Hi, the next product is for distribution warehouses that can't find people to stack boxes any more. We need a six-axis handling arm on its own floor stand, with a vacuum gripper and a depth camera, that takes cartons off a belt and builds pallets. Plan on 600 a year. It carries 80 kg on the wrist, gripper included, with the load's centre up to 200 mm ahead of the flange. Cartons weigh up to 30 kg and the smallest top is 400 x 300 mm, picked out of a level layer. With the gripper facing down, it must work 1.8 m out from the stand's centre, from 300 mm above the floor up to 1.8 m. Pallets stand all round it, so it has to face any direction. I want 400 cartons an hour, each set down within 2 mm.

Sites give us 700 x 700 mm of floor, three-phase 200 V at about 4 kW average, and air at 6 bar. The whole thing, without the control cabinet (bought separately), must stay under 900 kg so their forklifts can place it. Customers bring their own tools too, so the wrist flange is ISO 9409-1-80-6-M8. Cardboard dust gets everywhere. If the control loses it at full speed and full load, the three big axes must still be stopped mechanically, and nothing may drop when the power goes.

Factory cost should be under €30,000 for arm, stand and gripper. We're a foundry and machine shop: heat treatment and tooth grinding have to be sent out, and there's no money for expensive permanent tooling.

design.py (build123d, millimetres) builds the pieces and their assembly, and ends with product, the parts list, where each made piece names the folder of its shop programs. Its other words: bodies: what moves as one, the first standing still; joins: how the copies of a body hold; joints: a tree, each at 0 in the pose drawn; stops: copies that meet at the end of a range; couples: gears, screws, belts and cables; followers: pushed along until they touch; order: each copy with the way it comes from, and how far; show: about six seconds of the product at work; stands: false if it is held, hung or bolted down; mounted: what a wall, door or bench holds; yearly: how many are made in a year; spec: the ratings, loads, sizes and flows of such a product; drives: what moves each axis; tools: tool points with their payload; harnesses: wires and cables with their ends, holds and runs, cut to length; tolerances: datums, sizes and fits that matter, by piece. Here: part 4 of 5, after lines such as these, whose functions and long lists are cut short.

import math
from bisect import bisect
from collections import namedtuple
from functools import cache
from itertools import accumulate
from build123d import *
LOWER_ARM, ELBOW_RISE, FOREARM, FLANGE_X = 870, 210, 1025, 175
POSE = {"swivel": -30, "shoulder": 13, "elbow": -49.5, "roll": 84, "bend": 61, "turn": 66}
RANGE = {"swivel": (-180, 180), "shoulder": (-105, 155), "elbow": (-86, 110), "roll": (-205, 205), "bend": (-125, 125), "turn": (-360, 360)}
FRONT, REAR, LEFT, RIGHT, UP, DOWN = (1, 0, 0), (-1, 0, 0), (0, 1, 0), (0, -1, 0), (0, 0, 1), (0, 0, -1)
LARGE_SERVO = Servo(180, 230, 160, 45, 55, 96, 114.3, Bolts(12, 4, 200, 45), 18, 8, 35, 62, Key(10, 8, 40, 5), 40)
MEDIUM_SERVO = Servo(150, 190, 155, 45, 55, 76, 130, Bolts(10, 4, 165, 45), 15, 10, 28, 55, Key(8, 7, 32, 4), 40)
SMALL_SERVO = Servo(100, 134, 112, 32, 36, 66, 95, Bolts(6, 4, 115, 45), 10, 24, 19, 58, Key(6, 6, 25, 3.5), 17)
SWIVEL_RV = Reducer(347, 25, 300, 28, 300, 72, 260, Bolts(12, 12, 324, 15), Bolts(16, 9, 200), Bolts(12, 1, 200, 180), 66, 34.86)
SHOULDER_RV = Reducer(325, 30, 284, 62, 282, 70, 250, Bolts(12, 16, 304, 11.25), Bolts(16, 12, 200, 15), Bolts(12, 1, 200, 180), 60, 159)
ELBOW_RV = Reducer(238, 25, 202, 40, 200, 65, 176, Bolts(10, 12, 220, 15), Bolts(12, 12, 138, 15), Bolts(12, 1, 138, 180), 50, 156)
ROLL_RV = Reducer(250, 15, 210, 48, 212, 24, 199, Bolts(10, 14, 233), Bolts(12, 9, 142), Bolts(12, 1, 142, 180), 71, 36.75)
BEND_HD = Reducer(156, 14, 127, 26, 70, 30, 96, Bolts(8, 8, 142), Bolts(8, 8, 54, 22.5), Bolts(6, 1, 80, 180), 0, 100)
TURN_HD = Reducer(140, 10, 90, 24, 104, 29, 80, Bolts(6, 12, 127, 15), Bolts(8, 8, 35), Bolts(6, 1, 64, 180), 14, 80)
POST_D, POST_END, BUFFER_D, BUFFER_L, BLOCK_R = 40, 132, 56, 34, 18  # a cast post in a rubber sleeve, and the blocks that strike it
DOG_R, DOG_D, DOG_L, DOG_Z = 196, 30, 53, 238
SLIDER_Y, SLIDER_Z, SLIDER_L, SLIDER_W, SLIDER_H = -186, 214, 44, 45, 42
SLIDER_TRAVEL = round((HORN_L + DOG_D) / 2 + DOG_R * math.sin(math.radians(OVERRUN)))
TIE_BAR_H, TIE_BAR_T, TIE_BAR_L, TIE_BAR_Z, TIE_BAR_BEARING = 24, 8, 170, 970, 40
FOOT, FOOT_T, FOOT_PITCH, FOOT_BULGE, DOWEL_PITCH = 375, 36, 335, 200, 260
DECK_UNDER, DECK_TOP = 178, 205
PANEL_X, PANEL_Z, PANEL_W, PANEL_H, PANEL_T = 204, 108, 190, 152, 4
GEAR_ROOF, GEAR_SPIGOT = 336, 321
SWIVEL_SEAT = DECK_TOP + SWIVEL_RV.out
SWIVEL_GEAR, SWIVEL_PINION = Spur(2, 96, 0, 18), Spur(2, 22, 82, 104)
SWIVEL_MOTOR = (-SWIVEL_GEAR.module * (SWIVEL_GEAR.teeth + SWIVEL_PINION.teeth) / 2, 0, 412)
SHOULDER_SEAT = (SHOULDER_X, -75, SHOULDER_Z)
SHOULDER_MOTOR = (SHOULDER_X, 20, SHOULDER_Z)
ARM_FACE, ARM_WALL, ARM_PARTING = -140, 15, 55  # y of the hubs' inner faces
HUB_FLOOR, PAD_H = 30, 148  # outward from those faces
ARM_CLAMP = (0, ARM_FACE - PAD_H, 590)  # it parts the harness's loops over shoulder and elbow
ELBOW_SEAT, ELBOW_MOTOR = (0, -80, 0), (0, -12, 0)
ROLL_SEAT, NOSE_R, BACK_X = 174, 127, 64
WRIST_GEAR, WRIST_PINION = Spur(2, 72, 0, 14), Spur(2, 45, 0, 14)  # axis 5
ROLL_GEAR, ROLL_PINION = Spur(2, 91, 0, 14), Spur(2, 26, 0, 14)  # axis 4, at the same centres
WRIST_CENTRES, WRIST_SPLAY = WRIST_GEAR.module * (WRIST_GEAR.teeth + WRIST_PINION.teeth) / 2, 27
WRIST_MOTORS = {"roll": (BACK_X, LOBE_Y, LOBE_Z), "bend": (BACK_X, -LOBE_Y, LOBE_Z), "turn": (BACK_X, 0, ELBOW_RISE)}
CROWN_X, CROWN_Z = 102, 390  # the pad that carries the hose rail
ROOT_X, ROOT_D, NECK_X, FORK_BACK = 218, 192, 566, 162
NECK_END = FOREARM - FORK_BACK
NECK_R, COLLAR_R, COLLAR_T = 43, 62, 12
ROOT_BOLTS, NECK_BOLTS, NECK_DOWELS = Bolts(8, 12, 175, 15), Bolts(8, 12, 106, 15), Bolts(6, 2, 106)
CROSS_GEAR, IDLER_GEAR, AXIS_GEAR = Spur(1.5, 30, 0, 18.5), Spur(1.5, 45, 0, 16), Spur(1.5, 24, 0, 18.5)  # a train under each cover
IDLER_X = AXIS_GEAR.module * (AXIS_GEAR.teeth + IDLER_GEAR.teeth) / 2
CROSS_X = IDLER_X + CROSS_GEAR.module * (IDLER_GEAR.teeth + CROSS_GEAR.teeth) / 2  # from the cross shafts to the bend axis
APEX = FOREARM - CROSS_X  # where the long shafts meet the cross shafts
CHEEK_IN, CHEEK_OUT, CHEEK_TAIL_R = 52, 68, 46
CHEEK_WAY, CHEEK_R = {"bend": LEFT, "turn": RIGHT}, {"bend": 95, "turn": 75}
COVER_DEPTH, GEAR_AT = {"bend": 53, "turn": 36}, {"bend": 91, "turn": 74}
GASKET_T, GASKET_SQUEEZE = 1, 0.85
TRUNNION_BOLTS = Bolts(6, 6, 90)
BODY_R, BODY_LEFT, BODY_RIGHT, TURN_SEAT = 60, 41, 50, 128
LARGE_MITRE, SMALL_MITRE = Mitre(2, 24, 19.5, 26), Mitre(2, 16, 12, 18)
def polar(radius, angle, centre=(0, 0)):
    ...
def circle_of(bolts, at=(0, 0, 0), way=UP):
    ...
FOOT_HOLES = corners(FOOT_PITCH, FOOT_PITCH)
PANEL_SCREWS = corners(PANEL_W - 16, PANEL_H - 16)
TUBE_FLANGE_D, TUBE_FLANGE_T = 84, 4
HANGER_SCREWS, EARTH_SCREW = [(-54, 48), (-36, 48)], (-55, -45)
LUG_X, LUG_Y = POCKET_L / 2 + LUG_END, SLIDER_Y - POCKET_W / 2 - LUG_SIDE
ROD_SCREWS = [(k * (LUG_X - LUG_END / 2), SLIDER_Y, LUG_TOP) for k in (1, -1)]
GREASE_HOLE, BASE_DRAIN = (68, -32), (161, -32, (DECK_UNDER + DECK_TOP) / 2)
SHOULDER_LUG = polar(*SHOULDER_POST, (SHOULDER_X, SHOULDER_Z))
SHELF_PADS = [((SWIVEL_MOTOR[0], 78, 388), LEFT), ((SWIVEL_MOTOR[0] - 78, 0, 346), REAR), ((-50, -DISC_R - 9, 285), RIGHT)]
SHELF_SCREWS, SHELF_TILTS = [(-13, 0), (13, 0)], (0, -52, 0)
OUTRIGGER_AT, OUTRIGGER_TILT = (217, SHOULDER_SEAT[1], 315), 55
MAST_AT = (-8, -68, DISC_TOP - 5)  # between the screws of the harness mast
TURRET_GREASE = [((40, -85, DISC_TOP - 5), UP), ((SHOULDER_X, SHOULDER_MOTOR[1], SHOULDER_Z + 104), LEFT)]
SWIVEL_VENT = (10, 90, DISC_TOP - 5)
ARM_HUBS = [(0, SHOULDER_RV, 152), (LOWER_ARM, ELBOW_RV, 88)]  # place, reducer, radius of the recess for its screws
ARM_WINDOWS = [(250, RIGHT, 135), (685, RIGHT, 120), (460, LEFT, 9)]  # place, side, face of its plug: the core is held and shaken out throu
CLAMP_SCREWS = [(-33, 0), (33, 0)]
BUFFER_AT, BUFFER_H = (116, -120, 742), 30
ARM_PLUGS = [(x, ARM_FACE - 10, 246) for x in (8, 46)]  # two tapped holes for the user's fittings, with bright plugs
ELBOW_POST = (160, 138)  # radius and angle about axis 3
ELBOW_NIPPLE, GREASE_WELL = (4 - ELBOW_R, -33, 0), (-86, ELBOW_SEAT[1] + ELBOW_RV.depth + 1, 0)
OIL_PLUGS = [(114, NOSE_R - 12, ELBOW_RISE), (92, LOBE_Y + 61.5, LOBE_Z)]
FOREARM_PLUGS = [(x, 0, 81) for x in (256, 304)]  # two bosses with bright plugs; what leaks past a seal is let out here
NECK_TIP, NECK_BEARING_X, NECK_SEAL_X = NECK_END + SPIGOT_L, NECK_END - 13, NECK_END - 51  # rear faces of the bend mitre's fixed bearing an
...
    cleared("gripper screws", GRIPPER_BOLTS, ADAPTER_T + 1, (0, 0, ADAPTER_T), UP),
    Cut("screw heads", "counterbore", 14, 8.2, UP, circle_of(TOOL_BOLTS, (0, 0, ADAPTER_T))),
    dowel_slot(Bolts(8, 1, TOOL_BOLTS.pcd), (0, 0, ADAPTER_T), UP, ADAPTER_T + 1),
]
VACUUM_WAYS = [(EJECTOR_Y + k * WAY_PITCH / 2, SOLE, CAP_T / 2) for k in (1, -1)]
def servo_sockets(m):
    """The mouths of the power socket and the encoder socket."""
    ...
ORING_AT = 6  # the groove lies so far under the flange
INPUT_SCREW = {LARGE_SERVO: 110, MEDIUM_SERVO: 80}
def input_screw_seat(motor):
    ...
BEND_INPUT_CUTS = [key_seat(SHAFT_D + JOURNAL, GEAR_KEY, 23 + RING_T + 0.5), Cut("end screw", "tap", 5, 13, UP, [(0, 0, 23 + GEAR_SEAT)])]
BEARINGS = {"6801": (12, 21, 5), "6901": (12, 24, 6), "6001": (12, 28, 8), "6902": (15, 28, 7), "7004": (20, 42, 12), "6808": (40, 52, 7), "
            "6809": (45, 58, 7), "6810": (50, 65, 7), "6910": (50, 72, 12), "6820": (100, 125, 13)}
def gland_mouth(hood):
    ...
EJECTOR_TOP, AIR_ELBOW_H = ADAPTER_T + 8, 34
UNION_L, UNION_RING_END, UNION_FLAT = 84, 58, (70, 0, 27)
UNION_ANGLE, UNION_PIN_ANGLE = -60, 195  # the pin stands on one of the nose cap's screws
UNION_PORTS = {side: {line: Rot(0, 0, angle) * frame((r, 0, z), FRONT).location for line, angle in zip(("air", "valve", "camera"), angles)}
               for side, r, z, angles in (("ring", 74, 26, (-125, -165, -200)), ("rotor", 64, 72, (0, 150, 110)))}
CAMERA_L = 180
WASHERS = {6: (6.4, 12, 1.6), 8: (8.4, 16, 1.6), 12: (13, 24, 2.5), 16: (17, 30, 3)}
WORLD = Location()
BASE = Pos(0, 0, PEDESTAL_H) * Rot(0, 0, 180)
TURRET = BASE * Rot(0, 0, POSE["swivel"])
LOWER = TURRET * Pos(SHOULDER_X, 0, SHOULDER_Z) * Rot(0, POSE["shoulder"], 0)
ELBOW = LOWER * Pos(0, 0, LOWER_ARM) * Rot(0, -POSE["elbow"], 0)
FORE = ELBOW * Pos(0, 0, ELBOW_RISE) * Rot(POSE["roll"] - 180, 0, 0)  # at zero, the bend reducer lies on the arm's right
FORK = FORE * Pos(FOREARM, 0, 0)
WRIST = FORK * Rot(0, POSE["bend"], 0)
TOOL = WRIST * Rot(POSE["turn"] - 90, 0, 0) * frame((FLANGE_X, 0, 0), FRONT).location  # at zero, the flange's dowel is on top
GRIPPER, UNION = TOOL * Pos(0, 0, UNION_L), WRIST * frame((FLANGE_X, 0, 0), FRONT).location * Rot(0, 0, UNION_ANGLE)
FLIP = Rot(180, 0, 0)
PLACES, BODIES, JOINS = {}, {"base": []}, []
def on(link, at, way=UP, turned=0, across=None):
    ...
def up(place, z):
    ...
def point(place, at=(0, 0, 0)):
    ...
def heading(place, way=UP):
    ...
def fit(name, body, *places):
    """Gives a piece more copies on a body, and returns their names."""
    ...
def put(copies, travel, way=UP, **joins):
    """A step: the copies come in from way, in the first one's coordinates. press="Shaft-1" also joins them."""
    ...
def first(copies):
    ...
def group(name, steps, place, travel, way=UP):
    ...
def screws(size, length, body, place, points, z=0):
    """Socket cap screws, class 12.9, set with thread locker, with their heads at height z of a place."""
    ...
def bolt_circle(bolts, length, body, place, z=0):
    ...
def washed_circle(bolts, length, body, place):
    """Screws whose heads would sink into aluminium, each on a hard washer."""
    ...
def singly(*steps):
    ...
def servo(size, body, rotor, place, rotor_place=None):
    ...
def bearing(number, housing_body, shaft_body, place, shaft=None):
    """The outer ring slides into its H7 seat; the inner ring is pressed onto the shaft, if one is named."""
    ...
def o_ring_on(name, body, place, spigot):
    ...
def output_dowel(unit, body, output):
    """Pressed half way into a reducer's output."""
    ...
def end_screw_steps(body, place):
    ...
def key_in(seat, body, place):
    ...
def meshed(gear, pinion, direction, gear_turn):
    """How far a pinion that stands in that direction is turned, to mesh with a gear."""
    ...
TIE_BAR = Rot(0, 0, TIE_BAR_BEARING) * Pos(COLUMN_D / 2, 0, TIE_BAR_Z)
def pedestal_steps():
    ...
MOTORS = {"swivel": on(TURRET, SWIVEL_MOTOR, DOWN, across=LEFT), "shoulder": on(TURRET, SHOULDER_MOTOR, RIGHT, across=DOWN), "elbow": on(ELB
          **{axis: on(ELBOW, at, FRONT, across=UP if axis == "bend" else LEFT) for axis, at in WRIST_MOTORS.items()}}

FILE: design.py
HANGER_AT, SLIDER = on(BASE, (-HANGER_SIDE, TOE_GAP, DECK_UNDER), DOWN, across=RIGHT), BASE * Pos(0, SLIDER_Y, SLIDER_Z)
EARTH, TERMINAL_T = on(BASE, (*EARTH_SCREW, DECK_UNDER), DOWN), 1
# The flanges of the motors, of the strain-wave units and of the reducers' carriers are laid in liquid gasket


def swivel_steps():
    unit, gear, tube = on(TURRET, (0, 0, SWIVEL_SEAT), DOWN), up(TURRET, SWIVEL_GEAR_Z), up(BASE, DECK_TOP - TUBE_FLANGE_T)
    pinion = on(TURRET, SWIVEL_MOTOR, DOWN, 180 / SWIVEL_PINION.teeth)
    return [
        first(fit("Turret", "turret", TURRET)),
        put(fit("Stop dog", "turret", TURRET * Pos(0, DOG_R, DOG_Z)), 40, DOWN, press="Turret-1"),
        put(fit("Tube seal", "turret", on(TURRET, (0, 0, GEAR_SPIGOT + 8.5), DOWN)), 110, press="Turret-1"),
        *group("swivel reducer", [
            first(fit("Swivel reducer case", "turret", unit) + fit("Swivel reducer carrier", "base", on(BASE, (0, 0, SWIVEL_SEAT), DOWN))
                  + fit("Swivel reducer input", "swivel gear", unit)),
            output_dowel(SWIVEL_RV, "base", "Swivel reducer carrier-1"),
            put(fit("Swivel gear", "swivel gear", gear), 20),
            bolt_circle(CENTRE_BOLTS, 16, "swivel gear", gear, GEAR_WEB[1] - SWIVEL_GEAR_CUTS[1].depth),
            put(bearing("6820", "swivel gear", "turret", up(TURRET, GEAR_SPIGOT - 1)), 20),
            o_ring_on("Swivel", "turret", up(unit, -ORING_AT), "Swivel reducer case-1")], unit, 100),
        bolt_circle(SWIVEL_RV.case_bolts, 45, "turret", unit, SWIVEL_RV.flange),
        *group("cable tube", [first(fit("Cable tube", "base", tube)), o_ring_on("Tube", "base", up(tube, TUBE_ORING_AT) * FLIP, "Cable tube-1")], tube, 170, DOWN),
        *group("base", [
            first(fit("Base", "base", BASE)),
            *group("slider", [
                first(fit("Stop slider", "slider", SLIDER)),
                *(put(fit("Crush sleeve", "slider", up(on(SLIDER, (0, 0, 0), way), SLIDER_L / 2)), 10, press="Stop slider-1") for way in (REAR, FRONT))], SLIDER, 50),
            put(fit("Stop rod", "base", on(SLIDER, (0, 0, 0), FRONT)), 2 * LUG_X),
            put(fit("Set screw", "base", *(BASE * Pos(x, y, SLIDER_Z + STOP_ROD.outside[0][0] / 2 + 5) for x, y, _ in ROD_SCREWS)), 15),
            put(fit("Vent plug M10", "base", on(BASE, BASE_DRAIN, FRONT)), 20)], BASE, 60, DOWN),
        bolt_circle(SWIVEL_RV.out_bolts, 55, "base", on(BASE, (0, 0, DECK_UNDER), DOWN)),
        put(fit("Edge guard", "base", up(tube, TUBE_L)), 15, press="Cable tube-1"),
        put(fit("Harness hanger", "base", HANGER_AT), 190),
        screws(6, 20, "base", HANGER_AT, [(-u, y) for u, y, _ in HANGER.foot_holes], HANGER.t),
        *group("swivel motor", [
            first(servo("Slow", "turret", "swivel rotor", MOTORS["swivel"], pinion)),
            put(fit("Swivel pinion", "swivel rotor", pinion), 60),
            screws(8, 55, "swivel rotor", pinion, [(0, 0)], SWIVEL_PINION_BLANK.inside[-2][1])], TURRET, 120),
        bolt_circle(MEDIUM_SERVO.bolts, 30, "turret", MOTORS["swivel"] * FLIP, MEDIUM_SERVO.flange),
    ]


def cycloidal_steps(axis, unit, body, seat, carrier, size, motor, case_screw, motor_screw):
    name, rotor = axis.title(), f"{axis} rotor"
    return [
        *group(f"{axis} reducer", [
            first(fit(f"{name} reducer case", body, seat) + fit(f"{name} reducer carrier", "lower arm", carrier) + fit(f"{name} reducer input", rotor, MOTORS[axis])),
            output_dowel(unit, "lower arm", f"{name} reducer carrier-1"),
            o_ring_on(name, body, up(seat, -ORING_AT), f"{name} reducer case-1")], seat, 130),
        bolt_circle(unit.case_bolts, case_screw, body, seat, unit.flange),
        put(servo(size, body, rotor, MOTORS[axis]), 130, DOWN),
        bolt_circle(motor.bolts, motor_screw, body, MOTORS[axis] * FLIP, motor.flange),
        screws(8, INPUT_SCREW[motor], rotor, MOTORS[axis], [(0, 0)], input_screw_seat(motor)),
    ]


HUBS = [on(LOWER, (0, ARM_FACE - HUB_FLOOR, z), RIGHT) for z, _, _ in ARM_HUBS]


def buffer_sleeve(body, link, at, casting):
    return put(fit("Buffer sleeve", body, on(link, (at[0], BUFFER_L - POST_END, at[1]), RIGHT)), 40, press=casting)


def shoulder_steps():
    return [
        put(fit("Vent plug M6", "turret", on(TURRET, SWIVEL_VENT)), 20),
        *(put(fit("Grease nipple", "turret", on(TURRET, at, way)), 20) for at, way in TURRET_GREASE),
        *cycloidal_steps("shoulder", SHOULDER_RV, "turret", on(TURRET, SHOULDER_SEAT, RIGHT), on(LOWER, (0, SHOULDER_SEAT[1], 0), RIGHT), "Large", LARGE_SERVO, 50, 35),
        buffer_sleeve("turret", TURRET, SHOULDER_LUG, "Turret-1"),
        put(fit("Lower arm", "lower arm", LOWER), 80, RIGHT),
        *washed_circle(SHOULDER_RV.out_bolts, 50, "lower arm", HUBS[0]),
        *(put(fit("Core plug", "lower arm", on(LOWER, (0, ARM_FACE - face, z), way)), 20, press="Lower arm-1") for z, way, face in ARM_WINDOWS),
        put(fit("Vent plug M10", "lower arm", *(on(LOWER, at, LEFT) for at in ARM_PLUGS)), 20),
        put(fit("Stop buffer", "lower arm", on(LOWER, BUFFER_AT, FRONT)), 30),
    ]


SHAFTS = on(FORE, (0, 0, 0), FRONT)
IDLER_TURN = meshed(AXIS_GEAR, IDLER_GEAR, 180, 0)
CROSS_TURN = meshed(IDLER_GEAR, CROSS_GEAR, 180, IDLER_TURN) % (360 / CROSS_GEAR.teeth)
BEND_SHAFT_TURN = 180 / LARGE_MITRE.teeth - CROSS_TURN
OUTER_SHAFT, INNER_SHAFT = SHAFTS * Rot(0, 0, -BEND_SHAFT_TURN), SHAFTS * Rot(0, 0, 180 + CROSS_TURN - 180 / SMALL_MITRE.teeth)


def wrist_motor_steps(axis, pinion, turned):
    rotor = on(ELBOW, WRIST_MOTORS[axis], FRONT, turned)
    body, end = f"{axis} rotor", SMALL_SERVO.collar + WRIST_PINION_BLANK.outside[-1][1]
    return [
        *group(f"{axis} motor", [
            first(servo("Small", "elbow", body, MOTORS[axis], rotor)),
            put(fit(pinion, body, up(rotor, end) * FLIP), 50, DOWN) if axis == "roll" else put(fit(pinion, body, up(rotor, SMALL_SERVO.collar)), 50),
            put(fit("Pinion washer", body, up(rotor, end)), 10),
            put(fit("Pinion screw", body, up(rotor, end + 4)), 25)], rotor, 90, DOWN),
        bolt_circle(SMALL_SERVO.bolts, 20, "elbow", MOTORS[axis] * FLIP, SMALL_SERVO.flange),
    ]


def long_shaft_steps(side, end, rear, travel):
    body, length = f"{side} shaft", TUBE_LENGTH[side] + 2 * END_L[side]
    [tube] = fit(f"{side.title()} shaft", body, up(rear, END_L[side]))
    return group(body, [first([tube]), *(put(fit(end, body, place), 20, DOWN, weld=tube) for place in (rear, up(rear, length) * FLIP))], rear, travel)


def neck_dowels(x, casting):
    return put(fit("Neck dowel", "forearm", *(up(SHAFTS * Pos(*at), x - 8) for at in circle_of(NECK_DOWELS))), 12, UP if x == NECK_X else DOWN, press=casting)


def elbow_steps():
    unit, roll_gear = on(ELBOW, (ROLL_SEAT, 0, ELBOW_RISE), FRONT), up(SHAFTS, ROLL_GEAR_X)
    return [
        *group("elbow", [
            first(fit("Elbow housing", "elbow", ELBOW)),
            put(fit("Grease nipple", "elbow", on(ELBOW, ELBOW_NIPPLE, REAR)), 20),
            put(fit("Vent plug M10", "elbow", *(on(ELBOW, at, LEFT) for at in OIL_PLUGS)), 20),
            buffer_sleeve("elbow", ELBOW, polar(*ELBOW_POST), "Elbow housing-1"),
            *group("bend gear", [
                first(fit("Bend gear", "bend shaft", OUTER_SHAFT)),
                put(fit("Coupling seal", "bend shaft", up(SHAFTS, COUPLING_SEAL_X) * FLIP), 50, press="Bend gear-1"),
                put(bearing("6810", "elbow", "bend shaft", up(SHAFTS, BEND_GEAR_BLANK.start), "Bend gear-1"), 20, DOWN),
                put(bearing("6810", "roll gear", "bend shaft", roll_gear, "Bend gear-1"), 110)], SHAFTS, 130),
            *group("roll reducer", [
                first(fit("Roll reducer case", "elbow", unit) + fit("Roll reducer carrier", "forearm", up(SHAFTS, ROLL_SEAT))
                      + fit("Roll reducer input", "roll gear", up(SHAFTS, ROLL_SEAT))),
                output_dowel(ROLL_RV, "forearm", "Roll reducer carrier-1"),
                o_ring_on("Roll", "elbow", up(unit, -ORING_AT), "Roll reducer case-1"),
                put(fit("Roll gear", "roll gear", roll_gear), 20, DOWN),
                bolt_circle(INPUT_BOLTS, 16, "roll gear", roll_gear * FLIP, -ROLL_GEAR_CUTS[1].depth)], SHAFTS, 110),
            bolt_circle(ROLL_RV.case_bolts, 35, "elbow", unit, ROLL_RV.flange),
            put(bearing("6809", "forearm", "bend shaft", up(SHAFTS, HUB_BEARING_X), "Bend gear-1"), 25),
            put(fit("Roll flange", "forearm", SHAFTS), 30),
            bolt_circle(ROLL_RV.out_bolts, 30, "forearm", SHAFTS, ROOT_X - ROLL_HEADS),
            put(fit("Hub seal", "forearm", up(SHAFTS, FLANGE_END) * FLIP), 15, DOWN, press="Roll flange-1"),
            *group("turn motor", [
                first(servo("Small", "elbow", "turn shaft", MOTORS["turn"], up(INNER_SHAFT, BACK_X))),
                put(fit("Coupling", "turn shaft", INNER_SHAFT), 50),
                put(fit("Set screw", "turn shaft", up(on(INNER_SHAFT, COUPLING_CUTS[0].spots[0], REAR), -0.52)), 10)], SHAFTS, 125, DOWN),
            bolt_circle(SMALL_SERVO.bolts, 20, "elbow", MOTORS["turn"] * FLIP, SMALL_SERVO.flange),
            *wrist_motor_steps("roll", "Roll pinion", meshed(ROLL_GEAR, ROLL_PINION, 90 - WRIST_SPLAY, POSE["roll"] - 180)),
            *wrist_motor_steps("bend", "Wrist pinion", meshed(WRIST_GEAR, WRIST_PINION, 90 + WRIST_SPLAY, POSE["roll"] - 180 - BEND_SHAFT_TURN)),
            *cycloidal_steps("elbow", ELBOW_RV, "elbow", on(ELBOW, ELBOW_SEAT, RIGHT), on(LOWER, (0, ELBOW_SEAT[1], LOWER_ARM), RIGHT), "Medium", MEDIUM_SERVO, 45, 30),
        ], ELBOW, 100, LEFT),
        *washed_circle(ELBOW_RV.out_bolts, 45, "lower arm", HUBS[1]),
        put(fit("Vent plug M10", "lower arm", *HUBS), 20),
        *long_shaft_steps("turn", "Socket end", up(INNER_SHAFT, TURN_SHAFT_X[0]), 70),  # each shaft is set on its spline alone, in the open
        *long_shaft_steps("bend", "Spline end", up(OUTER_SHAFT, BEND_SHAFT_X[0]), BEND_SHAFT_L),
        put(fit("Forearm", "forearm", FORE), BEND_SHAFT_L, FRONT),
        *washed_circle(ROOT_BOLTS, 25, "forearm", up(SHAFTS, ROOT_X + COLLAR_T)),
        put(fit("Vent plug M10", "forearm", *(on(FORE, at) for at in FOREARM_PLUGS)), 20),
        neck_dowels(NECK_X, "Forearm-1"),
    ]


def neck_steps():
    """Both mitre gears are set in their bearings on the bench, and go into the neck as one."""
    outer, inner = (up(shaft, APEX) * FLIP for shaft in (OUTER_SHAFT, INNER_SHAFT))
    seats = {number: up(outer, z) for number, z in MITRE_BEARINGS.items()}
    return [
        first(fit("Wrist neck", "forearm", FORE)),
        put(fit("Neck seal", "forearm", up(SHAFTS, NECK_SEAL_X)), 65, press="Wrist neck-1"),
        *group("mitres", [
            first(fit("Bend mitre", "bend shaft", outer)),
            put(fit("Setting ring", "bend shaft", seats["6908"] * FLIP), 70, DOWN),
            put(bearing("6908", "forearm", "bend shaft", seats["6908"], "Bend mitre-1"), 60),
            put(fit("Mitre spacer", "bend shaft", outer), 50),
            put(bearing("6808", "forearm", "bend shaft", seats["6808"], "Bend mitre-1"), 30),
            put(fit("Bend closing ring", "bend shaft", up(outer, STACK_END["bend"] - RING_T)), 25),
            put(fit("Shaft circlip 40", "bend shaft", up(outer, BEND_MITRE.clip[2]) * FLIP), 20, DOWN),
            *group("turn mitre", [
                first(fit("Turn mitre", "turn shaft", inner)),
                put(fit("Distance ring", "turn shaft", up(seats["6901"], -RING_T)), 90),
                put(bearing("6901", "bend shaft", "turn shaft", seats["6901"], "Turn mitre-1"), 90)], SHAFTS, 95),
            put(bearing("6801", "bend shaft", "turn shaft", seats["6801"], "Turn mitre-1"), 60),
            put(fit("Turn closing ring", "turn shaft", up(inner, STACK_END["turn"] - RING_T)), 55),
            put(fit("Shaft circlip 12", "turn shaft", up(inner, TURN_MITRE.clip[2]) * FLIP), 55, DOWN),
            put(fit("Mitre seal", "bend shaft", up(outer, MITRE_SEAL + 7) * FLIP), 50, DOWN, press="Bend mitre-1")], SHAFTS, 70),
        put(fit("Circlip 62", "forearm", up(SHAFTS, NECK_BEARING_X + BEARINGS["6908"][2])), 15),
    ]


def pinion_steps(side, housing, body, place, turned):
    """A mitre pinion on two ball bearings in its housing, built aside and pushed into the fork."""
    [seat], [pinion] = fit(housing, "forearm", place), fit(f"{side.title()} pinion", body, place * Rot(0, 0, turned))
    return group(housing.lower(), [
        first([seat]),
        put(bearing("6001", "forearm", body, up(place, INNER_BEARING), pinion), 20, DOWN),
        *group(body, [first([pinion]), put(fit("Distance ring", body, up(place, INNER_BEARING - RING_T)), 90)], place, 90, DOWN),
        put(fit("Long spacer" if side == "bend" else "Short spacer", body, place), 70),
        put(bearing("6001", "forearm", body, up(place, GEAR_AT[side] - PINION_BEARING), pinion), 30),
        put(fit("Distance ring", body, up(place, GEAR_AT[side])), 30),
        key_in(PINION_CUTS[side][0], body, PLACES[pinion])], place, 70)

def train_steps(side, rear_body, front_body):
    centre, cross, stud = (on(FORK, (x, 0, 0), CHEEK_WAY[side]) for x in (0, -CROSS_X, -IDLER_X))
    idler, rim, body = up(stud, GEAR_AT[side] + IDLER_RISE), CHEEK_OUT + GASKET_T * GASKET_SQUEEZE, f"{side} idler"
    [wheel], top = fit("Idler gear", body, idler * Rot(0, 0, IDLER_TURN)), up(stud, STUD[side].outside[-1][1])
    gears = [("Cross gear", rear_body, up(cross, GEAR_AT[side] + RING_T) * Rot(0, 0, CROSS_TURN)), ("Axis gear", front_body, up(centre, GEAR_AT[side] + RING_T))]
    rings = [bearing("6902", body, "forearm", up(idler, z)) for z in (0, IDLER_BLANK.inside[1][1])]
    JOINS.extend([outer, wheel, "press"] for outer, _ in rings)
    return [
        put(fit(f"{side.title()} stud", "forearm", stud), 30),
        *group(f"{side} idler", [first([wheel]), put(rings[0], 15, DOWN), put(rings[1], 15)], centre, 30),
        put(fit("Idler washer", "forearm", top), 10),
        put(fit(f"{side.title()} idler screw", "forearm", up(top, 1.6)), 45),
        *(step for name, shaft, place in gears for step in (put(fit(name, shaft, place), 25), *end_screw_steps(shaft, up(place, AXIS_GEAR.end)))),
        put(fit(f"{side.title()} gasket", "forearm", up(centre, CHEEK_OUT)), 55),
        put(fit(f"{side.title()} cover", "forearm", up(centre, rim)), 55),
        screws(4, 16, "forearm", centre, COVER_SCREWS[side], rim + COVER_LAND),
        put(fit("Vent plug M6", "forearm", *(centre * Pos(*at, rim + COVER_DEPTH[side] - PLUG_SUNK) for at in COVER_PLUGS)), 15),
    ]


def wrist_steps():
    bend, tool, trunnion = on(FORK, (0, CHEEK_OUT, 0), LEFT), up(TOOL, -FLANGE_X), on(FORK, (0, 0, 0), RIGHT)
    nose, pinion = on(WRIST, (0, 0, 0), FRONT), on(WRIST, (0, 0, 0), FRONT, 180 / SMALL_MITRE.teeth - POSE["bend"], RIGHT)
    cap, (pin, *others) = up(UNION, NOSE_CAP.outside[0][1] - FLANGE_X), circle_of(TURN_HD.case_bolts._replace(start=UNION_PIN_ANGLE))
    [dowel_at] = circle_of(BEND_HD.dowel, (0, BEND_OUT - BEND_HD.dowel.size, 0), LEFT)
    return [
        *group("wrist", [
            first(fit("Wrist fork", "forearm", FORK)),
            *group("wrist body", [  # it lies on its trunnion side under the press
                first(fit("Wrist body", "wrist", WRIST)),
                put(fit("Output dowel 6", "wrist", on(WRIST, dowel_at, LEFT)), 12, press="Wrist body-1")], WRIST, 180, FRONT),
            put(fit("Bend reducer case", "forearm", bend) + fit("Bend reducer flexspline", "wrist", on(WRIST, (0, CHEEK_OUT, 0), LEFT))
                + fit("Bend reducer input", "bend input", bend), 50),
            put(fit("Clamp ring", "wrist", on(WRIST, (0, BODY_FLOOR, 0), RIGHT)), 110),
            bolt_circle(BEND_HD.out_bolts, 25, "wrist", PLACES["Clamp ring-1"], CLAMP_RING_T),  # they draw the output onto the dowel before the case is fixed
            put(fit("Idler ring", "forearm", up(bend, BEND_HD.flange)), 35),
            screws(8, 35, "forearm", bend, RING_SCREWS, BEND_HD.flange + IDLER_RING_T),
            screws(8, 30, "forearm", bend, [SUNK_SCREW], BEND_HD.flange),
            put(fit("Distance ring", "bend input", up(bend, GEAR_AT["bend"] - CHEEK_OUT)), 30),
            key_in(BEND_INPUT_CUTS[0], "bend input", bend),
            *group("flange pinion", [
                first(fit("Flange pinion", "flange pinion", pinion)),
                put(fit("Pinion ring", "flange pinion", nose), 95),
                put(bearing("7004", "wrist", "flange pinion", up(nose, BODY_BEARINGS[0]), "Flange pinion-1"), 95),
                put(fit("Inner sleeve", "flange pinion", nose) + fit("Outer sleeve", "wrist", nose), 80),
                put(bearing("7004", "wrist", "flange pinion", up(nose, BODY_BEARINGS[1]), "Flange pinion-1"), 55),
                put(fit("Generator spacer", "flange pinion", nose), 40),
                key_in(FLANGE_PINION_CUTS[0], "flange pinion", pinion)], nose, 130),
            put(fit("Circlip 42", "wrist", up(nose, BODY_BEARINGS[1] + BEARINGS["7004"][2])), 50),
            put(fit("Turn reducer input", "flange pinion", up(pinion, TURN_SEAT)), 40),
            *end_screw_steps("flange pinion", up(nose, GENERATOR_X[1])),
            *group("turn reducer", [
                first(fit("Turn reducer case", "wrist", up(nose, TURN_SEAT)) + fit("Turn reducer flexspline", "flange", up(tool, TURN_SEAT))),
                output_dowel(TURN_HD, "flange", "Turn reducer flexspline-1")], nose, 40),
            put(fit("Nose cap", "wrist", nose), 30),
            screws(6, 25, "wrist", cap, others),
            put(fit("Union pin", "wrist", cap * Pos(*pin)), 45),
            screws(6, 65, "wrist", cap, [pin], 40),
            put(fit("Flange seal", "wrist", up(nose, NOSE_CAP.inside[1][1] + 6) * FLIP), 15, DOWN, press="Nose cap-1"),
            *group("tool flange", [
                first(fit("Tool flange", "flange", tool)),
                put(fit("Tool dowel", "flange", TOOL * Pos(*TOOL_DOWEL, -8)), 15, press="Tool flange-1")], tool, 25),
            bolt_circle(TURN_HD.out_bolts, 16, "flange", TOOL, -PILOT_DEPTH),
            put(bearing("6910", "wrist", "forearm", up(trunnion, TRUNNION_BEARING), "Trunnion-1"), 50),
            put(fit("Trunnion seal", "wrist", up(trunnion, BODY_RIGHT) * FLIP), 35, DOWN, press="Wrist body-1"),
            *pinion_steps("turn", "Trunnion", "centre pinion", trunnion, 0),
            screws(TRUNNION_BOLTS.size, 20, "forearm", trunnion, TRUNNION_SCREWS, EAR_TOP),
            neck_dowels(NECK_END, "Wrist fork-1"),
            *group("neck", neck_steps(), SHAFTS, 60, DOWN),
            *singly(*washed_circle(NECK_BOLTS, 30, "forearm", up(SHAFTS, NECK_END - COLLAR_T) * FLIP)),
            *(step for side, way in CHEEK_WAY.items() for cross in [on(FORK, (-CROSS_X, 0, 0), way)] for step in (
                *pinion_steps(side, f"{side.title()} cartridge", f"{side} pinion", cross, CROSS_TURN),
                screws(5, 16, "forearm", cross, CARTRIDGE_SCREWS, EAR_TOP))),
            *train_steps("bend", "bend pinion", "bend input"),
            *train_steps("turn", "turn pinion", "centre pinion"),
            *(put(fit(name, body, on(link, at, DOWN)), 15) for body, link, ports in (("forearm", FORK, (FORK_NIPPLE, FORK_VENT)), ("wrist", WRIST, (BODY_NIPPLE, BODY_VENT)))
              for name, at in zip(("Grease nipple", "Vent plug M6"), ports))], SHAFTS, 300),
        *singly(*washed_circle(NECK_BOLTS, 30, "forearm", up(SHAFTS, NECK_X + COLLAR_T))),
    ]


def gripper_steps():
    feed, vent = (on(GRIPPER, (k * GRIPPER_L / 2, 0, 0), (-k, 0, 0), across=(0, -k, 0)) for k in (-1, 1))
    squeeze = CAP_GASKET_T * (1 - GASKET_SQUEEZE)
    back = up(GRIPPER, ADAPTER_T) * FLIP
    cap_steps = [[put(fit("Cap gasket", "flange", up(end, CAP_T)), 20, DOWN), put(fit(name, "flange", up(end, squeeze)), 20, DOWN),
                  screws(6, 25, "flange", up(end, squeeze) * FLIP, [(y, -z) for y, z in CAP_SCREWS])] for name, end in (("Feed cap", feed), ("Vent cap", vent))]
    return [
        *group("feed-through", [
            first(fit("Union rotor", "flange", TOOL) + fit("Union ring", "wrist", UNION)),
            put(fit("Tool dowel", "flange", GRIPPER * Pos(*TOOL_DOWEL, -8)), 15, press="Union rotor-1")], TOOL, 25),
        *(put(fit("Air elbow", body, place * UNION_PORTS[side]["air"] * Rot(0, 0, turned)), 15) for side, body, place, turned in (("ring", "wrist", UNION, 0), ("rotor", "flange", TOOL, 180))),
        put(fit("Gripper adapter", "flange", GRIPPER), 20),
        bolt_circle(TOOL_BOLTS, UNION_L + 16, "flange", GRIPPER, ADAPTER_T - ADAPTER_CUTS[2].depth),
        *group("gripper", [
            first(fit("Gripper housing", "flange", GRIPPER)),
            *group("feed cap", [
                first(fit("Ejector", "flange", GRIPPER)), *cap_steps[0][:2],
                screws(5, 25, "flange", up(feed, squeeze) * FLIP, [(y, -z) for y, z in EJECTOR_SCREWS]),
                put(fit("Way plug", "flange", *(on(up(feed, squeeze), at, LEFT) for at in VACUUM_WAYS)), 12)], feed, 170, DOWN),
            cap_steps[0][2], *cap_steps[1],
            put(fit("Foam pad", "flange", up(GRIPPER, SOLE)), 20, glue="Gripper housing-1"),
            put(fit("Camera bracket", "flange", up(GRIPPER, ADAPTER_T - PANEL_T)), 60, RIGHT),
            screws(4, 10, "flange", back, [(x, -y) for x, y in CAMERA_SCREWS], PANEL_T),
            put(fit("Depth camera", "flange", on(GRIPPER, (0, CAMERA_Y, ADAPTER_T), UP, 180)), 30, LEFT),
            screws(4, 12, "flange", back, [(x, -CAMERA_Y) for x, _ in CAMERA_SCREWS], PANEL_T)], GRIPPER, 60),
        *singly(bolt_circle(GRIPPER_BOLTS, 25, "flange", GRIPPER * FLIP)),
        put(fit("Air elbow", "flange", on(GRIPPER, (*AIR_PORT, EJECTOR_TOP), DOWN)), 25),
    ]


# ---------------------------------------------------------------- brackets and clamps along the harness
SHELVES = [on(TURRET, at, way, tilt, DOWN) * Pos(SHELF_FOOT, 0, 0) for (at, way), tilt in zip(SHELF_PADS, SHELF_TILTS)]
OUTRIGGER_PLACE = on(TURRET, OUTRIGGER_AT, RIGHT, OUTRIGGER_TILT - 90) * Pos(OUTRIGGER_FOOT, 0, 0)
MAST_PLACE = on(TURRET, MAST_AT) * Pos(SHELF_FOOT, 0, 0)
RAIL_PLACE = on(ELBOW, (CROWN_X, RAIL_Y, CROWN_Z), UP, 90)
TAIL_PLACE = on(ELBOW, (RAIL_TAIL[0], RAIL_Y - RAIL.t, RAIL_TAIL[1]), RIGHT, across=DOWN) * Pos(SHELF_FOOT, 0, 0)
HOSE_PLATE = on(UNION, UNION_FLAT, FRONT, across=DOWN)
# Each clamp's body and the middle of its bore; the harness runs along y.
CLAMPS = {
    **{name: ("turret", on(shelf, (-SHELF.t - CLAMP_H, 0, SHELF_CLAMP), REAR, across=UP)) for name, shelf in zip(("left", "rear"), SHELVES)},
    "right": ("turret", on(SHELVES[2], (CLAMP_H, 0, LONG_CLAMP), FRONT, across=UP)),
    "outrigger": ("turret", on(OUTRIGGER_PLACE, (-OUTRIGGER.t - CLAMP_H, 0, OUTRIGGER_CLAMP), REAR, -OUTRIGGER_SPLAY, UP)),
    "arm": ("lower arm", up(on(LOWER, ARM_CLAMP, RIGHT), CLAMP_H)),
    "tail": ("elbow", on(TAIL_PLACE, (CLAMP_H, 0, TAIL_CLAMP), FRONT)),
    **{f"rail{k}": ("elbow", on(ELBOW, (x, RAIL_Y + CLAMP_H, z), LEFT, -slope, UP)) for k, (x, z, slope) in enumerate(RAIL_CLAMPS, 1)},
}
CONNECTOR_PLATE = on(BASE, (-PANEL_X, 0, PANEL_Z), REAR, across=RIGHT)
BATTERY_COVER = on(BASE, (0, -PANEL_X, PANEL_Z), RIGHT)
BOARD = BATTERY_COVER * Pos(0, BOARD_Y, -STANDOFF_H) * FLIP
BATTERY = BATTERY_COVER * Pos(0, BATTERY_Y, 0) * FLIP
SOCKETS = {name: CONNECTOR_PLATE * Pos(*at, PANEL_T) for name, at in {**MAIN_SOCKETS, **USER_SOCKETS, "air": AIR_INLET}.items()}
BRACKET_PLACE = on(ELBOW, BRACKET_AT, LEFT, across=REAR)
ELBOW_SOCKETS = {line: on(BRACKET_PLACE, (0, 0, u), FRONT) for line, u in BRACKET_SOCKETS.items()}


def bracket_steps(name, body, angle, place, size, length):
    return [put(fit(name, body, place), 30), screws(size, length, body, place, [(-u, y) for u, y, _ in angle.foot_holes], angle.t)]


def bulkhead_steps(body, places, wall):
    nuts = {line: up(place, -wall) * FLIP for line, place in places.items()}
    return [put(fit("User socket", body, *(places[line] for line in USER_SOCKETS)) + fit("Air bulkhead", body, places["air"]), 25),
            put(fit("User socket nut", body, *(nuts[line] for line in USER_SOCKETS)) + fit("Air bulkhead nut", body, nuts["air"]), 20)]


def clamp_steps(name):
    """Both halves are closed round the laid harness and screwed down at once."""
    body, place = CLAMPS[name]
    halves = [put(fit("Clamp half", body, place * FLIP), 40, LEFT), put(fit("Clamp half", body, place), 20)]
    bolts = screws(6, 65, body, place, CLAMP_SCREWS, CLAMP_H - CLAMP_SINK)
    if name in ("right", "tail"):  # they look at the base's foot and at the elbow's stop post, so their screws are brought in from the side
        bolts = {"put": bolts["put"], "path": [[length * v for v in heading(place, way)] for length, way in ((74, UP), (160, LEFT))]}
    return [*halves, bolts]


def dress_steps():
    return [
        *(step for shelf in SHELVES[:2] for step in bracket_steps("Harness shelf", "turret", SHELF, shelf, 6, 12)),
        *bracket_steps("Long shelf", "turret", LONG_SHELF, SHELVES[2], 6, 12),
        *group("hose plate", [
            first(fit("Hose plate", "wrist", HOSE_PLATE)),
            put(fit("Hose holder", "wrist", HOSE_PLATE * Pos(0, HOLDER_Y, HOSE_PLATE_T)), 20),
            screws(6, 16, "wrist", HOSE_PLATE * FLIP, [(x, -y) for x, y in HOLDER_SCREWS])], HOSE_PLATE, 30),
        screws(6, 16, "wrist", HOSE_PLATE, HOSE_PLATE_SCREWS, HOSE_PLATE_T),
        *bracket_steps("Outrigger", "turret", OUTRIGGER, OUTRIGGER_PLACE, 8, 20),
        *bracket_steps("Hose rail", "elbow", RAIL, RAIL_PLACE, 8, 20),
        *bracket_steps("Tail bracket", "elbow", TAIL_BRACKET, TAIL_PLACE, 6, 16),
        *group("socket bracket", [first(fit("Socket bracket", "elbow", BRACKET_PLACE)), *bulkhead_steps("elbow", ELBOW_SOCKETS, SOCKET_BRACKET.t)], BRACKET_PLACE, 30),
        screws(6, 12, "elbow", BRACKET_PLACE, [(-u, y) for u, y, _ in SOCKET_BRACKET.foot_holes], SOCKET_BRACKET.t),
        *bracket_steps("Harness mast", "turret", MAST, MAST_PLACE, 6, 12),
    ]


def closing_steps():
    """The harnesses are laid while the base is open below and at both windows; each plate is wired before it is screwed on."""
    board_screws = [(x, y + BOARD_Y) for x, y in BOARD_SCREWS]
    return [
        *(step for name in CLAMPS for step in clamp_steps(name)),
        put(fit("Washer M6", "base", up(EARTH, TERMINAL_T)), 20),
        put(fit("Earth screw", "base", up(EARTH, TERMINAL_T + WASHERS[6][2])), 20),
        *group("connector plate", [
            first(fit("Connector plate", "base", CONNECTOR_PLATE)),
            *bulkhead_steps("base", SOCKETS, PANEL_T),
            *(step for name in MAIN_SOCKETS for step in (
                put(fit(f"{name.title()} socket", "base", SOCKETS[name]), 20),
                screws(4, 8, "base", SOCKETS[name], SOCKET_SCREWS[name], SOCKET_FLANGE)))], CONNECTOR_PLATE, 40),
        screws(5, 12, "base", CONNECTOR_PLATE, PANEL_SCREWS, PANEL_T),
        *group("battery cover", [
            first(fit("Battery cover", "base", BATTERY_COVER)),
            put(fit("Standoff", "base", *(BATTERY_COVER * Pos(x, y, 0) * FLIP for x, y in board_screws)) + fit("Battery", "base", BATTERY), 20),
            screws(3, 8, "base", BATTERY_COVER, board_screws, PANEL_T),
            screws(3, 10, "base", BATTERY_COVER, [(x, BATTERY_Y) for x, _ in BATTERY_SCREWS], PANEL_T),
            put(fit("Encoder board", "base", BOARD), 20),
            screws(3, 6, "base", BOARD, BOARD_SCREWS, BOARD_T)], BATTERY_COVER, 50),
        screws(5, 12, "base", BATTERY_COVER, PANEL_SCREWS, PANEL_T),
    ]


def mounting_steps():
    return [
        *singly(put(fit("Washer M16", "base", *(BASE * Pos(x, y, FOOT_T - 2) for x, y in FOOT_HOLES)), 20)),
        *singly(screws(16, 60, "base", BASE, FOOT_HOLES, FOOT_T + 1)),
        *(put(fit(f"{name.title()} plug", "base", up(SOCKETS[name], 27)), 30, snap=f"{name.title()} socket-1") for name in MAIN_SOCKETS),
    ]


# The arm is built and wired by itself, stands on its own foot, and is hoisted onto the pedestal last.
UNWIRED = [*swivel_steps(), *shoulder_steps(), *elbow_steps(), *wrist_steps(), *gripper_steps(), *dress_steps()]
WIRED_AFTER = UNWIRED[-1]["put"][-1]
ORDER = [*pedestal_steps(), *group("arm", [*UNWIRED, *closing_steps()], BASE, 60), *mounting_steps()]

# ================================================================ motion


def hinge(name, carrier, body, link, way, at=(0, 0, 0)):
    joint = {"name": name, "type": "hinge", "on": carrier, "moves": body, "at": point(link, at), "axis": heading(link, way)}
    return {**joint, "range": [limit - POSE[name] for limit in RANGE[name]]} if name in RANGE else joint


def spindle(body, carrier, link, way, at=(0, 0, 0)):
    return hinge(body, carrier, body, link, way, at)


def couple(follower, driver, ratio, *between, **how):
    return {"follows": follower, "drive": driver, "ratio": ratio, "between": list(between), **how}


JOINTS = [
    hinge("swivel", "base", "turret", BASE, UP, (0, 0, SWIVEL_SEAT)),
    hinge("shoulder", "turret", "lower arm", TURRET, LEFT, SHOULDER_SEAT),
    hinge("elbow", "lower arm", "elbow", ELBOW, RIGHT, ELBOW_SEAT),
    hinge("roll", "elbow", "forearm", FORE, FRONT, (ROLL_SEAT + ROLL_RV.flange, 0, 0)),
    hinge("bend", "forearm", "wrist", FORK, LEFT),
    hinge("turn", "wrist", "flange", WRIST, FRONT, (NOSE_CAP_X + 5, 0, 0)),
    spindle("swivel gear", "turret", TURRET, UP, (0, 0, SWIVEL_GEAR_Z)),
    spindle("swivel rotor", "turret", TURRET, UP, SWIVEL_MOTOR),
    spindle("shoulder rotor", "turret", TURRET, LEFT, SHOULDER_MOTOR),
    spindle("elbow rotor", "elbow", ELBOW, RIGHT, ELBOW_MOTOR),
    spindle("roll gear", "elbow", FORE, FRONT, (ROLL_GEAR_X, 0, 0)),
    spindle("roll rotor", "elbow", ELBOW, FRONT, WRIST_MOTORS["roll"]),
    spindle("bend input", "forearm", FORK, RIGHT, (0, CHEEK_OUT, 0)),
    spindle("bend idler", "forearm", FORK, RIGHT, (-IDLER_X, GEAR_AT["bend"] + 12, 0)),
    spindle("bend pinion", "forearm", FORK, RIGHT, (-CROSS_X, CHEEK_OUT, 0)),
    spindle("bend shaft", "forearm", FORE, FRONT, (NECK_END, 0, 0)),
    spindle("bend rotor", "elbow", ELBOW, FRONT, WRIST_MOTORS["bend"]),
    spindle("flange pinion", "wrist", WRIST, FRONT, (BODY_BEARINGS[1], 0, 0)),
    spindle("centre pinion", "wrist", FORK, RIGHT, (0, -CHEEK_OUT, 0)),
    spindle("turn idler", "forearm", FORK, RIGHT, (-IDLER_X, -GEAR_AT["turn"] - 12, 0)),
    spindle("turn pinion", "forearm", FORK, RIGHT, (-CROSS_X, -CHEEK_OUT, 0)),
    spindle("turn shaft", "forearm", FORE, FRONT, (NECK_END, 0, 0)),
    {"name": "slider", "type": "slide", "on": "base", "moves": "slider", "at": point(SLIDER), "axis": heading(SLIDER, FRONT), "range": [-SLIDER_TRAVEL, SLIDER_TRAVEL]},
]
STOPS = [{"joint": "slider", "at": at, "between": [f"Crush sleeve-{k}", "Base-1"]} for k, at in enumerate((-SLIDER_TRAVEL, SLIDER_TRAVEL), 1)]
FOLLOWERS = [{"joint": "slider", "between": ["Stop slider-1", "Stop dog-1"], "pushed": True}]
COUPLES = [
    couple("swivel gear", "swivel", SWIVEL_RV.ratio, "Swivel reducer input-1", "Swivel reducer carrier-1", unit=True),
    couple("swivel rotor", "swivel gear", -SWIVEL_GEAR.teeth / SWIVEL_PINION.teeth, "Swivel pinion-1", "Swivel gear-1"),
    couple("shoulder rotor", "shoulder", SHOULDER_RV.ratio, "Shoulder reducer input-1", "Shoulder reducer carrier-1", unit=True),
    couple("elbow rotor", "elbow", -ELBOW_RV.ratio, "Elbow reducer input-1", "Elbow reducer carrier-1", unit=True),
    couple("roll gear", "roll", ROLL_RV.ratio, "Roll reducer input-1", "Roll reducer carrier-1", unit=True),
    couple("roll rotor", "roll gear", -ROLL_GEAR.teeth / ROLL_PINION.teeth, "Roll pinion-1", "Roll gear-1"),
    couple("bend input", "bend", BEND_HD.ratio, "Bend reducer input-1", "Bend reducer flexspline-1", unit=True),
    couple("bend idler", "bend input", -AXIS_GEAR.teeth / IDLER_GEAR.teeth, "Idler gear-1", "Axis gear-1"),
    couple("bend pinion", "bend idler", -IDLER_GEAR.teeth / CROSS_GEAR.teeth, "Cross gear-1", "Idler gear-1"),
    couple("bend shaft", "bend pinion", -1, "Bend mitre-1", "Bend pinion-1"),
    couple("bend rotor", "bend shaft", -WRIST_GEAR.teeth / WRIST_PINION.teeth, "Wrist pinion-1", "Bend gear-1"),
    couple("flange pinion", "turn", -TURN_HD.ratio, "Turn reducer input-1", "Turn reducer flexspline-1", unit=True),
    couple("centre pinion", "flange pinion", -1, "Turn pinion-1", "Flange pinion-1"),
    couple("turn idler", "centre pinion", -AXIS_GEAR.teeth / IDLER_GEAR.teeth, "Idler gear-2", "Axis gear-2"),
    couple("turn pinion", "turn idler", -IDLER_GEAR.teeth / CROSS_GEAR.teeth, "Cross gear-2", "Idler gear-2"),
    couple("turn shaft", "turn pinion", 1, "Turn mitre-1", "Turn pinion-2"),
]


def drive(joint, size, number, rated, peak, speed, also=None):
    return {"joint": joint, "by": [f"{size} motor stator-{number}", f"{size} motor rotor-{number}"], "rated": rated, "peak": peak, "speed": speed, "brake": True,
            **({"with": also} if also else {})}


# The peaks are for stops. In work the controller keeps within the main bearings' moments: with 80 kg held level, those of axis 4 bear 1310 N m of their 2450,
# which leaves the elbow 2900 N m, or 0.5 s to full speed; those of axis 1 leave the shoulder 7000 N m. The peaks put 3350 and 13700 N m on them, of 4900 and 17640.
DRIVES = [
    drive("swivel", "Slow", 1, 1800, 4900, 113),
    drive("shoulder", "Large", 1, 4400, 11000, 140),
    drive("elbow", "Medium", 1, 1600, 4000, 160),
    drive("roll", "Small", 2, 500, 1260, 230),
    drive("bend", "Small", 3, 435, 738, 230, "roll"),
    drive("turn", "Small", 1, 206, 395, 350, "roll"),
]


def move(seconds, *angles):
    return {"move": {axis: angle - POSE[axis] for axis, angle in zip(POSE, angles)}, "seconds": seconds}


SHOW = [
    move(1.3, -45, 35, -5, 0, -50, 0),
    move(0.7, -45, 52, -5, 0, -33, 0),
    move(0.7, -45, 20, -5, 0, -65, 0),
    move(2, 105, 30, -25, 0, -35, 90),
    move(0.7, 105, 55, -25, 0, -10, 90),
    move(2, *POSE.values()),
]

# ================================================================ wiring
# The cabinet, which is left out, holds the six servo amplifiers, the brake relays, and the contactors that its stop button opens.
#   200 V three-phase, one amplifier an axis, through the power socket, on fine-stranded PTFE cores: shoulder 42 A on 16 mm2,
#   elbow 20 A and swivel 13.3 A, both on 6 mm2, each wrist motor 8 A on 1.5 mm2. Peaks are 2.5 times as much, for under a second.
#   24 V brake supply, one relay output an axis, on two more cores to the same plug: 1 A each.
#   5 V encoder supply, 0.5 A, and six data pairs, through the encoder socket and the board's 1.1 A fuse; 3.6 V from the battery.
#   The encoder cables' screens go through the board to the base, and on two pins of the encoder socket to the cabinet.
#   24 V for the ejector's valve and vacuum switch, 0.2 A, and Ethernet with 48 V for the camera, through the two user sockets.
#   Air at 6 bar through the bulkhead fitting to the ejector. These three lines part at the elbow, and cross axis 6 in the rotary feed-through.
#   Earth: a core to each motor and a wire to the base's own screw; they end on the power socket's frame, and are counted as pins

MOTOR_OF = {"swivel": ("Slow", 1), "shoulder": ("Large", 1), "elbow": ("Medium", 1), "roll": ("Small", 2), "bend": ("Small", 3), "turn": ("Small", 1)}
MOTOR_FEED = {"Large": (LARGE_SERVO, 16, 42), "Medium": (MEDIUM_SERVO, 6, 20), "Slow": (MEDIUM_SERVO, 6, 13.3), "Small": (SMALL_SERVO, 1.5, 8)}  # mm2 and amps; M40 contacts take 16 mm2, M17 2.5
POWER_CORES = {"U": "red", "V": "white", "W": "blue", "PE": "green-yellow", "BRAKE": "brown", "RETURN": "black"}
ENCODER_COLOURS = ["red", "black", "orange", "grey", "blue", "white", "green"]
ENCODER_SOCKETS, ENCODER_TAILS = [(x, y) for y in (-14, 12) for x in (-12, 14, 40)], (300, 320, 345, 290, 310, 335)
LINK_NETS = [net for supply, line in (("VIN", "P"), ("GND", "N")) for net in (supply, supply, *(f"D{k}{line}" for k in range(1, 7)), "SCREEN")]
LINK_COLOURS = [colour for supply, line in (("red", "blue"), ("black", "white")) for colour in (supply, supply, *[line] * 6, "green")]
CONDUIT = "conduit 38"


def encoder_nets(number):
    return ["+5V", "GND", "BAT", "GND", f"D{number}P", f"D{number}N", "SCREEN"]


def end(copy, by, place, at, out, **more):
    return {"on": copy, "by": by, "at": point(place, at), "out": heading(place, out), **more}


def run(start, length, link, points, finish, cover=None):
    return {"via": [start, length, *(point(link, p) for p in points), finish], **({"cover": cover} if cover else {})}

# For each motor: its link, its clamp, and for the power and the encoder cable the way out of the angled plug, the length and the fitter's points.
BRANCHES = {
    "swivel": (TURRET, "left", (REAR, 305, [(-200, 150, 415), (-235, 135, 490)]), ((-1, 0, -1), 350, [(-190, 135, 420), (-205, 105, 510), (-180, 88, 590)])),
    "shoulder": (TURRET, "fork", (REAR, 365, [(70, 150, 390), (180, 160, 375)]), (REAR, 395, [(70, 170, 395), (180, 225, 415)])),
    "elbow": (ELBOW, "tail", (REAR, 325, [(-170, 50, 205), (-140, 112, 150)]), (REAR, 445, [(-180, 70, 215), (-140, 190, 110)])),
    "roll": (ELBOW, "tail", (REAR, 325, [(-175, 70, 262), (-140, 150, 305)]), (REAR, 265, [(-185, 50, 255), (-170, 120, 305)])),
    "bend": (ELBOW, "tail", (LEFT, 470, [(-165, 60, 262), (-130, 125, 350), (-65, 85, 400)]), (LEFT, 380, [(-170, 50, 262), (-150, 95, 330), (-112, 60, 378)])),
    "turn": (ELBOW, "tail", (REAR, 255, [(-165, 50, 228), (-125, 102, 210)]), (REAR, 185, [(-172, 35, 228), (-155, 72, 212)])),
}


def hose_end(number):
    return end(f"Air elbow-{number}", "fitting", PLACES[f"Air elbow-{number}"], (26, 0, AIR_ELBOW_H), FRONT)


def union_ends(side, place, elbow):
    plugs = {line: end(f"Union {side}-1", f"M12 {4 * k}", port, (0, 0, 0), UP, exit=heading(port, FRONT))
             for k, line in enumerate(USER_SOCKETS, 1) for port in [place * UNION_PORTS[side][line]]}
    return {"air": hose_end(elbow), **plugs}


def bulkhead_ends(number, collar):
    """The ends at the elbow's feed-throughs (1) or the base's (2), on the side of their collars or of their nuts."""
    sockets = {f"Air bulkhead-{number}": ("air", "fitting"), **{f"User socket-{2 * number - 2 + k}": (line, f"M12 {4 * k}") for k, line in enumerate(USER_SOCKETS, 1)}}
    return {line: end(copy, by, PLACES[copy], *(((0, 0, 14), UP) if collar else ((0, 0, -16), DOWN))) for copy, (line, by) in sockets.items()}


def inlets(ends):
    return {f"{line} in": plug for line, plug in ends.items()}


def clamp_holds(on_rail):
    return {name: {"by": f"Clamp half-{2 * k}", "at": point(place), "along": heading(place, LEFT)}
            for k, (name, (_, place)) in enumerate(CLAMPS.items(), 1) if name.startswith("rail") == on_rail}


def tool_lines():
    return [{"kind": "PU hose", "d": 10, "from": "air in", "to": "air"},
            {"kind": "Cat6 robot cable", "d": 6, "from": "camera in", "to": "camera", "amps": 0.1},
            {"kind": "4x0.25 robot cable", "from": "valve in", "to": "valve",
             "cores": [[net, str(pin), str(pin), colour, 0.2] for pin, (net, colour) in enumerate({"+24V": "brown", "RELEASE": "white", "0V": "blue", "HELD": "black"}.items(), 1)]}]


def gripper_leads():
    ends = {**inlets(union_ends("rotor", TOOL, 2)), "air": hose_end(3),
            "valve": end("Ejector-1", "M12 4", GRIPPER, (*VALVE_PORT, EJECTOR_TOP), DOWN, exit=heading(GRIPPER, (-1, 2, 0))),
            "camera": end("Depth camera-1", "M12 8", PLACES["Depth camera-1"], (CAMERA_L / 2 + 10, 0, 19), FRONT, exit=heading(GRIPPER, (0, 1, -2)))}
    ways = {"air": (156, [(72, -80, -12)]), "valve": (135, [(-114, -25, -10)]), "camera": (276, [(-115, 22, -8), (-126, -100, -19)])}
    return [{"name": f"Gripper {line}", "ends": {name: ends[name] for name in (f"{line} in", line)}, "cables": [cable], "runs": [run(f"{line} in", ways[line][0], GRIPPER, ways[line][1], line)]}
            for cable in tool_lines() for line in [cable["to"]]]


def arm_harness():
    ends = {
        "earth": end("Earth screw-1", "ring M6", EARTH, (0, 0, 0), (-2, 0, 1), row=heading(EARTH)),
        "power": end("Connector plate-1", "heavy-duty 37", SOCKETS["power"], (0, 0, -12), DOWN, drawn="Power socket-1", amps=70, mm2=16, keyed="coding pins"),
        **inlets(bulkhead_ends(2, False)),
        **bulkhead_ends(1, True),
    }
    for line, way in zip(USER_SOCKETS, (LEFT, RIGHT)):
        ends[f"{line} in"]["exit"], ends[line]["exit"] = heading(BASE, way), heading(ELBOW, (0, 1, -3))
    holds = clamp_holds(False)
    holds["hanger"] = {"tie": "Harness hanger-1", "at": point(BASE, TWIST_START), "along": heading(BASE, FRONT)}
    holds["mast"] = {"tie": "Harness mast-1", "at": point(BASE, (0, 0, TWIST_TOP)), "along": heading(BASE)}
    holds["fork"] = {"at": point(TURRET, (36, 156, 490)), "along": heading(TURRET, (-1, 0, -6))}
    runs = [
        run("power", 175, BASE, [(-146, 34, 75)], "hanger", "ties"),
        run("power", 215, BASE, [(-125, 10, 125)], "earth"),
        run("valve in", 165, BASE, [(-160, 62, 42), (-138, 28, 26)], "hanger"),
        run("camera in", 200, BASE, [(-162, -62, 60), (-148, -24, 28)], "hanger"),
        run("air in", 190, BASE, [(-142, -8, 92)], "hanger"),
        run("hanger", TWIST_L, BASE, [(-25, 0, 56), (0, 0, 140), (0, 0, 300)], "mast", "grey sleeve"),  # loose, greased and rated for 360 degrees a metre; they take 330
        run("mast", 280, TURRET, [(8, 26, 576), (32, 115, 582)], "fork", "grey sleeve"),
        run("fork", 210, TURRET, [(-15, 152, 412)], "left", "grey sleeve"),
        run("left", 256, TURRET, [(-224, 108, 380)], "rear", f"grey {CONDUIT}"),
        run("rear", 485, TURRET, [(-255, -165, 255), (-175, -285, 224)], "right", CONDUIT),
        run("right", 314, TURRET, [(110, -305, 230)], "outrigger", CONDUIT),  # without a hanging loop beside the base
        run("outrigger", 890, LOWER, [(10, -460, 100)], "arm", CONDUIT),  # 50 more than the clamps are ever apart
        run("arm", 880, LOWER, [(-10, -335, 800), (20, -340, 1000), (65, -230, 1140)], "tail", CONDUIT),
        run("tail", 300, ELBOW, [(-172, 40, 280), (-162, 40, 380)], "air"),
        run("tail", 290, ELBOW, [(-172, 50, 270), (-140, 85, 345)], "valve"),
        run("tail", 310, ELBOW, [(-172, 60, 268), (-140, 112, 345)], "camera"),
    ]
    cables, wires = tool_lines(), [["PE", "power.37", "earth.1", "16 mm2 green-yellow flex"]]
    for k, (axis, (link, clamp, *branches)) in enumerate(BRANCHES.items(), 1):
        size, copy = MOTOR_OF[axis]
        motor, section, amps = MOTOR_FEED[size]
        for part, plug, mouth, (way, length, points) in zip(("stator", "encoder"), (f"M{motor.plug} 6", "M12 8"), servo_sockets(motor), branches):
            ends[f"{axis} {part}"] = end(f"{size} motor {part}-{copy}", plug, MOTORS[axis], mouth, FRONT, exit=heading(link, way), keyed="numbered sleeves")
            runs.append(run(clamp, length, link, points, f"{axis} {part}", "grey braid" if link is ELBOW else "braid" if part == "stator" else None))
        ends[f"J{k}"] = {"board": "Encoder board-1", "ref": f"J{k}", "keyed": "numbered sleeves"}
        x, y = ENCODER_SOCKETS[k - 1]
        runs.append(run(f"J{k}", ENCODER_TAILS[k - 1], BASE, [(x - 25, -130, 105 - y), (-105, -85, 60), (-135, -40, 38)], "hanger"))
        wires += [[net if net == "PE" else f"{net}{k}", f"power.{6 * k - 6 + pin}", f"{axis} stator.{pin}", f"{section if pin < 5 else 0.5} mm2 {colour} flex PTFE 600 V",
                   amps if pin < 4 else int(pin > 4)] for pin, (net, colour) in enumerate(POWER_CORES.items(), 1)]
        cables.append({"kind": "7x0.14 screened twisted-pair robot cable", "from": f"J{k}", "to": f"{axis} encoder",  # three pairs and the screen's drain wire
                       "cores": [[net, str(pin), str(pin), colour, 0.08] for pin, (net, colour) in enumerate(zip(encoder_nets(k), ENCODER_COLOURS), 1)]})
    return {"name": "Arm", "after": WIRED_AFTER, "ends": ends, "holds": holds, "runs": runs, "cables": cables, "wires": wires}


def dress_pack():
    """The wrist's loop wears first. It is changed by itself: three plugs at each end, a tie, two clamps and the holder."""
    holds = {**clamp_holds(True),
             "tie": {"tie": "Hose rail-1", "at": point(ELBOW, (RAIL_TIE[0], RAIL_Y + SLEEVE_D / 2 + 0.5, RAIL_TIE[1])), "along": heading(ELBOW, FRONT)},
             "wrist": {"by": "Hose holder-1", "at": point(PLACES["Hose holder-1"], (0, 0, CLAMP_H)), "along": heading(HOSE_PLATE, LEFT)}}
    runs = [
        run("air in", 130, ELBOW, [], "tie"),
        run("valve in", 100, ELBOW, [], "tie"),
        run("camera in", 115, ELBOW, [], "tie"),
        run("tie", 209, ELBOW, [], "rail1", CONDUIT),
        run("rail1", 183, ELBOW, [(355, 39, 460)], "rail2", CONDUIT),
        run("rail2", 1200, ELBOW, [(660, -5, 370), (830, -75, 135), (1175, -370, -55)], "wrist", CONDUIT),
        run("wrist", 215, UNION, [(60, -135, 27)], "air"),
        run("wrist", 295, UNION, [(65, -128, 14), (-45, -90, 6)], "valve"),
        run("wrist", 385, UNION, [(65, -140, 38), (-75, -90, 44)], "camera"),
    ]
    return {"name": "Dress pack", "after": WIRED_AFTER, "ends": {**inlets(bulkhead_ends(1, False)), **union_ends("ring", UNION, 1)}, "holds": holds, "runs": runs, "cables": tool_lines()}


def strap(z, d):
    return {"tie": "Tie bar-1", "at": point(TIE_BAR, (TIE_BAR_H + d / 2 + 0.3, 0, z)), "along": heading(TIE_BAR, (0, 3, -2))}


def cabinet(y, d):
    return {"by": "open", "at": [1000, y, d / 2], "out": [-1, 0, 0]}


def supply_cable(name, socket, kind, cores, amps, d, z, y, lengths):
    """From a hood on the base to a strap behind the column, and over the floor toward the cabinet."""
    plug = f"{socket.title()} plug-1"
    return {"name": name, "cables": [{"kind": f"{cores}-core {kind}", "d": d, "from": "hood", "to": "cabinet"}],
            "ends": {"hood": end(f"{socket.title()} socket-1", f"heavy-duty {cores}", PLACES[plug], gland_mouth(HOODS[socket]), RIGHT, drawn=plug, amps=amps), "cabinet": cabinet(y, d)},
            "holds": {"strap": strap(z, d)},
            "runs": [["hood", lengths[0], "strap", lengths[1], [100, 280, 600], [300, y - 30, 110], "cabinet"]]}


def tool_supply():
    """Air, valve and camera lines hang in a loop behind the base, and follow the supply cables."""
    ends = bulkhead_ends(2, True)
    for line in USER_SOCKETS:
        ends[line]["exit"] = DOWN
    return {"name": "Tool supply", "ends": {**ends, "cabinet": cabinet(720, 16)},
            "cables": [{"kind": kind, "d": d, "from": name, "to": "cabinet"} for name, kind, d in (("air", "PU hose", 10), ("camera", "Cat6 cable", 6), ("valve", "4x0.25 cable", 4.8))],
            "holds": {"strap": strap(58, 16)},
            "runs": [["air", 445, [325, 0, 1185], [300, 40, 1080], "strap"], ["valve", 255, [245, 10, 1075], "strap"], ["camera", 235, [240, 30, 1075], "strap"],
                     run("strap", 1700, WORLD, [(60, 320, 600), (280, 660, 110)], "cabinet", "braid")]}


HARNESSES = [
    arm_harness(),
    dress_pack(),
    *gripper_leads(),
    {"name": "Encoder link", "after": WIRED_AFTER,
     "ends": {"socket": end("Connector plate-1", f"heavy-duty {len(LINK_NETS)}", SOCKETS["encoder"], (0, 0, -12), DOWN, drawn="Encoder socket-1", amps=16, keyed="coding pins"),
              "board": {"board": "Encoder board-1", "ref": "J7"}},
     "runs": [run("socket", 330, BASE, [(-110, -15, 130), (-55, -90, 135)], "board")],
     "cables": [{"kind": f"{len(LINK_NETS)}x0.25 screened twisted-pair cable", "from": "socket", "to": "board",
                 "cores": [[net, str(pin), str(pin), colour, 0.25] for pin, (net, colour) in enumerate(zip(LINK_NETS, LINK_COLOURS), 1)]}]},
    {"name": "Battery lead", "after": "Encoder board-1",
     "ends": {"cell": end("Battery-1", "lead", BATTERY, (-24, 0, 20), UP), "board": {"board": "Encoder board-1", "ref": "J8"}},
     "runs": [run("cell", 65, BATTERY, [(-34, -12, 42)], "board", "twisted")],
     "wires": [["CELL1", "cell.1", "board.1", "AWG24 red", 0.01], ["GND", "cell.2", "board.2", "AWG24 black", 0.01]]},
    supply_cable("Motor supply", "power", "motor cable", 37, 70, 34, -58, 420, (332, 1695)),
    supply_cable("Encoder supply", "encoder", "screened cable", len(LINK_NETS), 16, 16, 28, 580, (220, 1715)),
    tool_supply(),
]
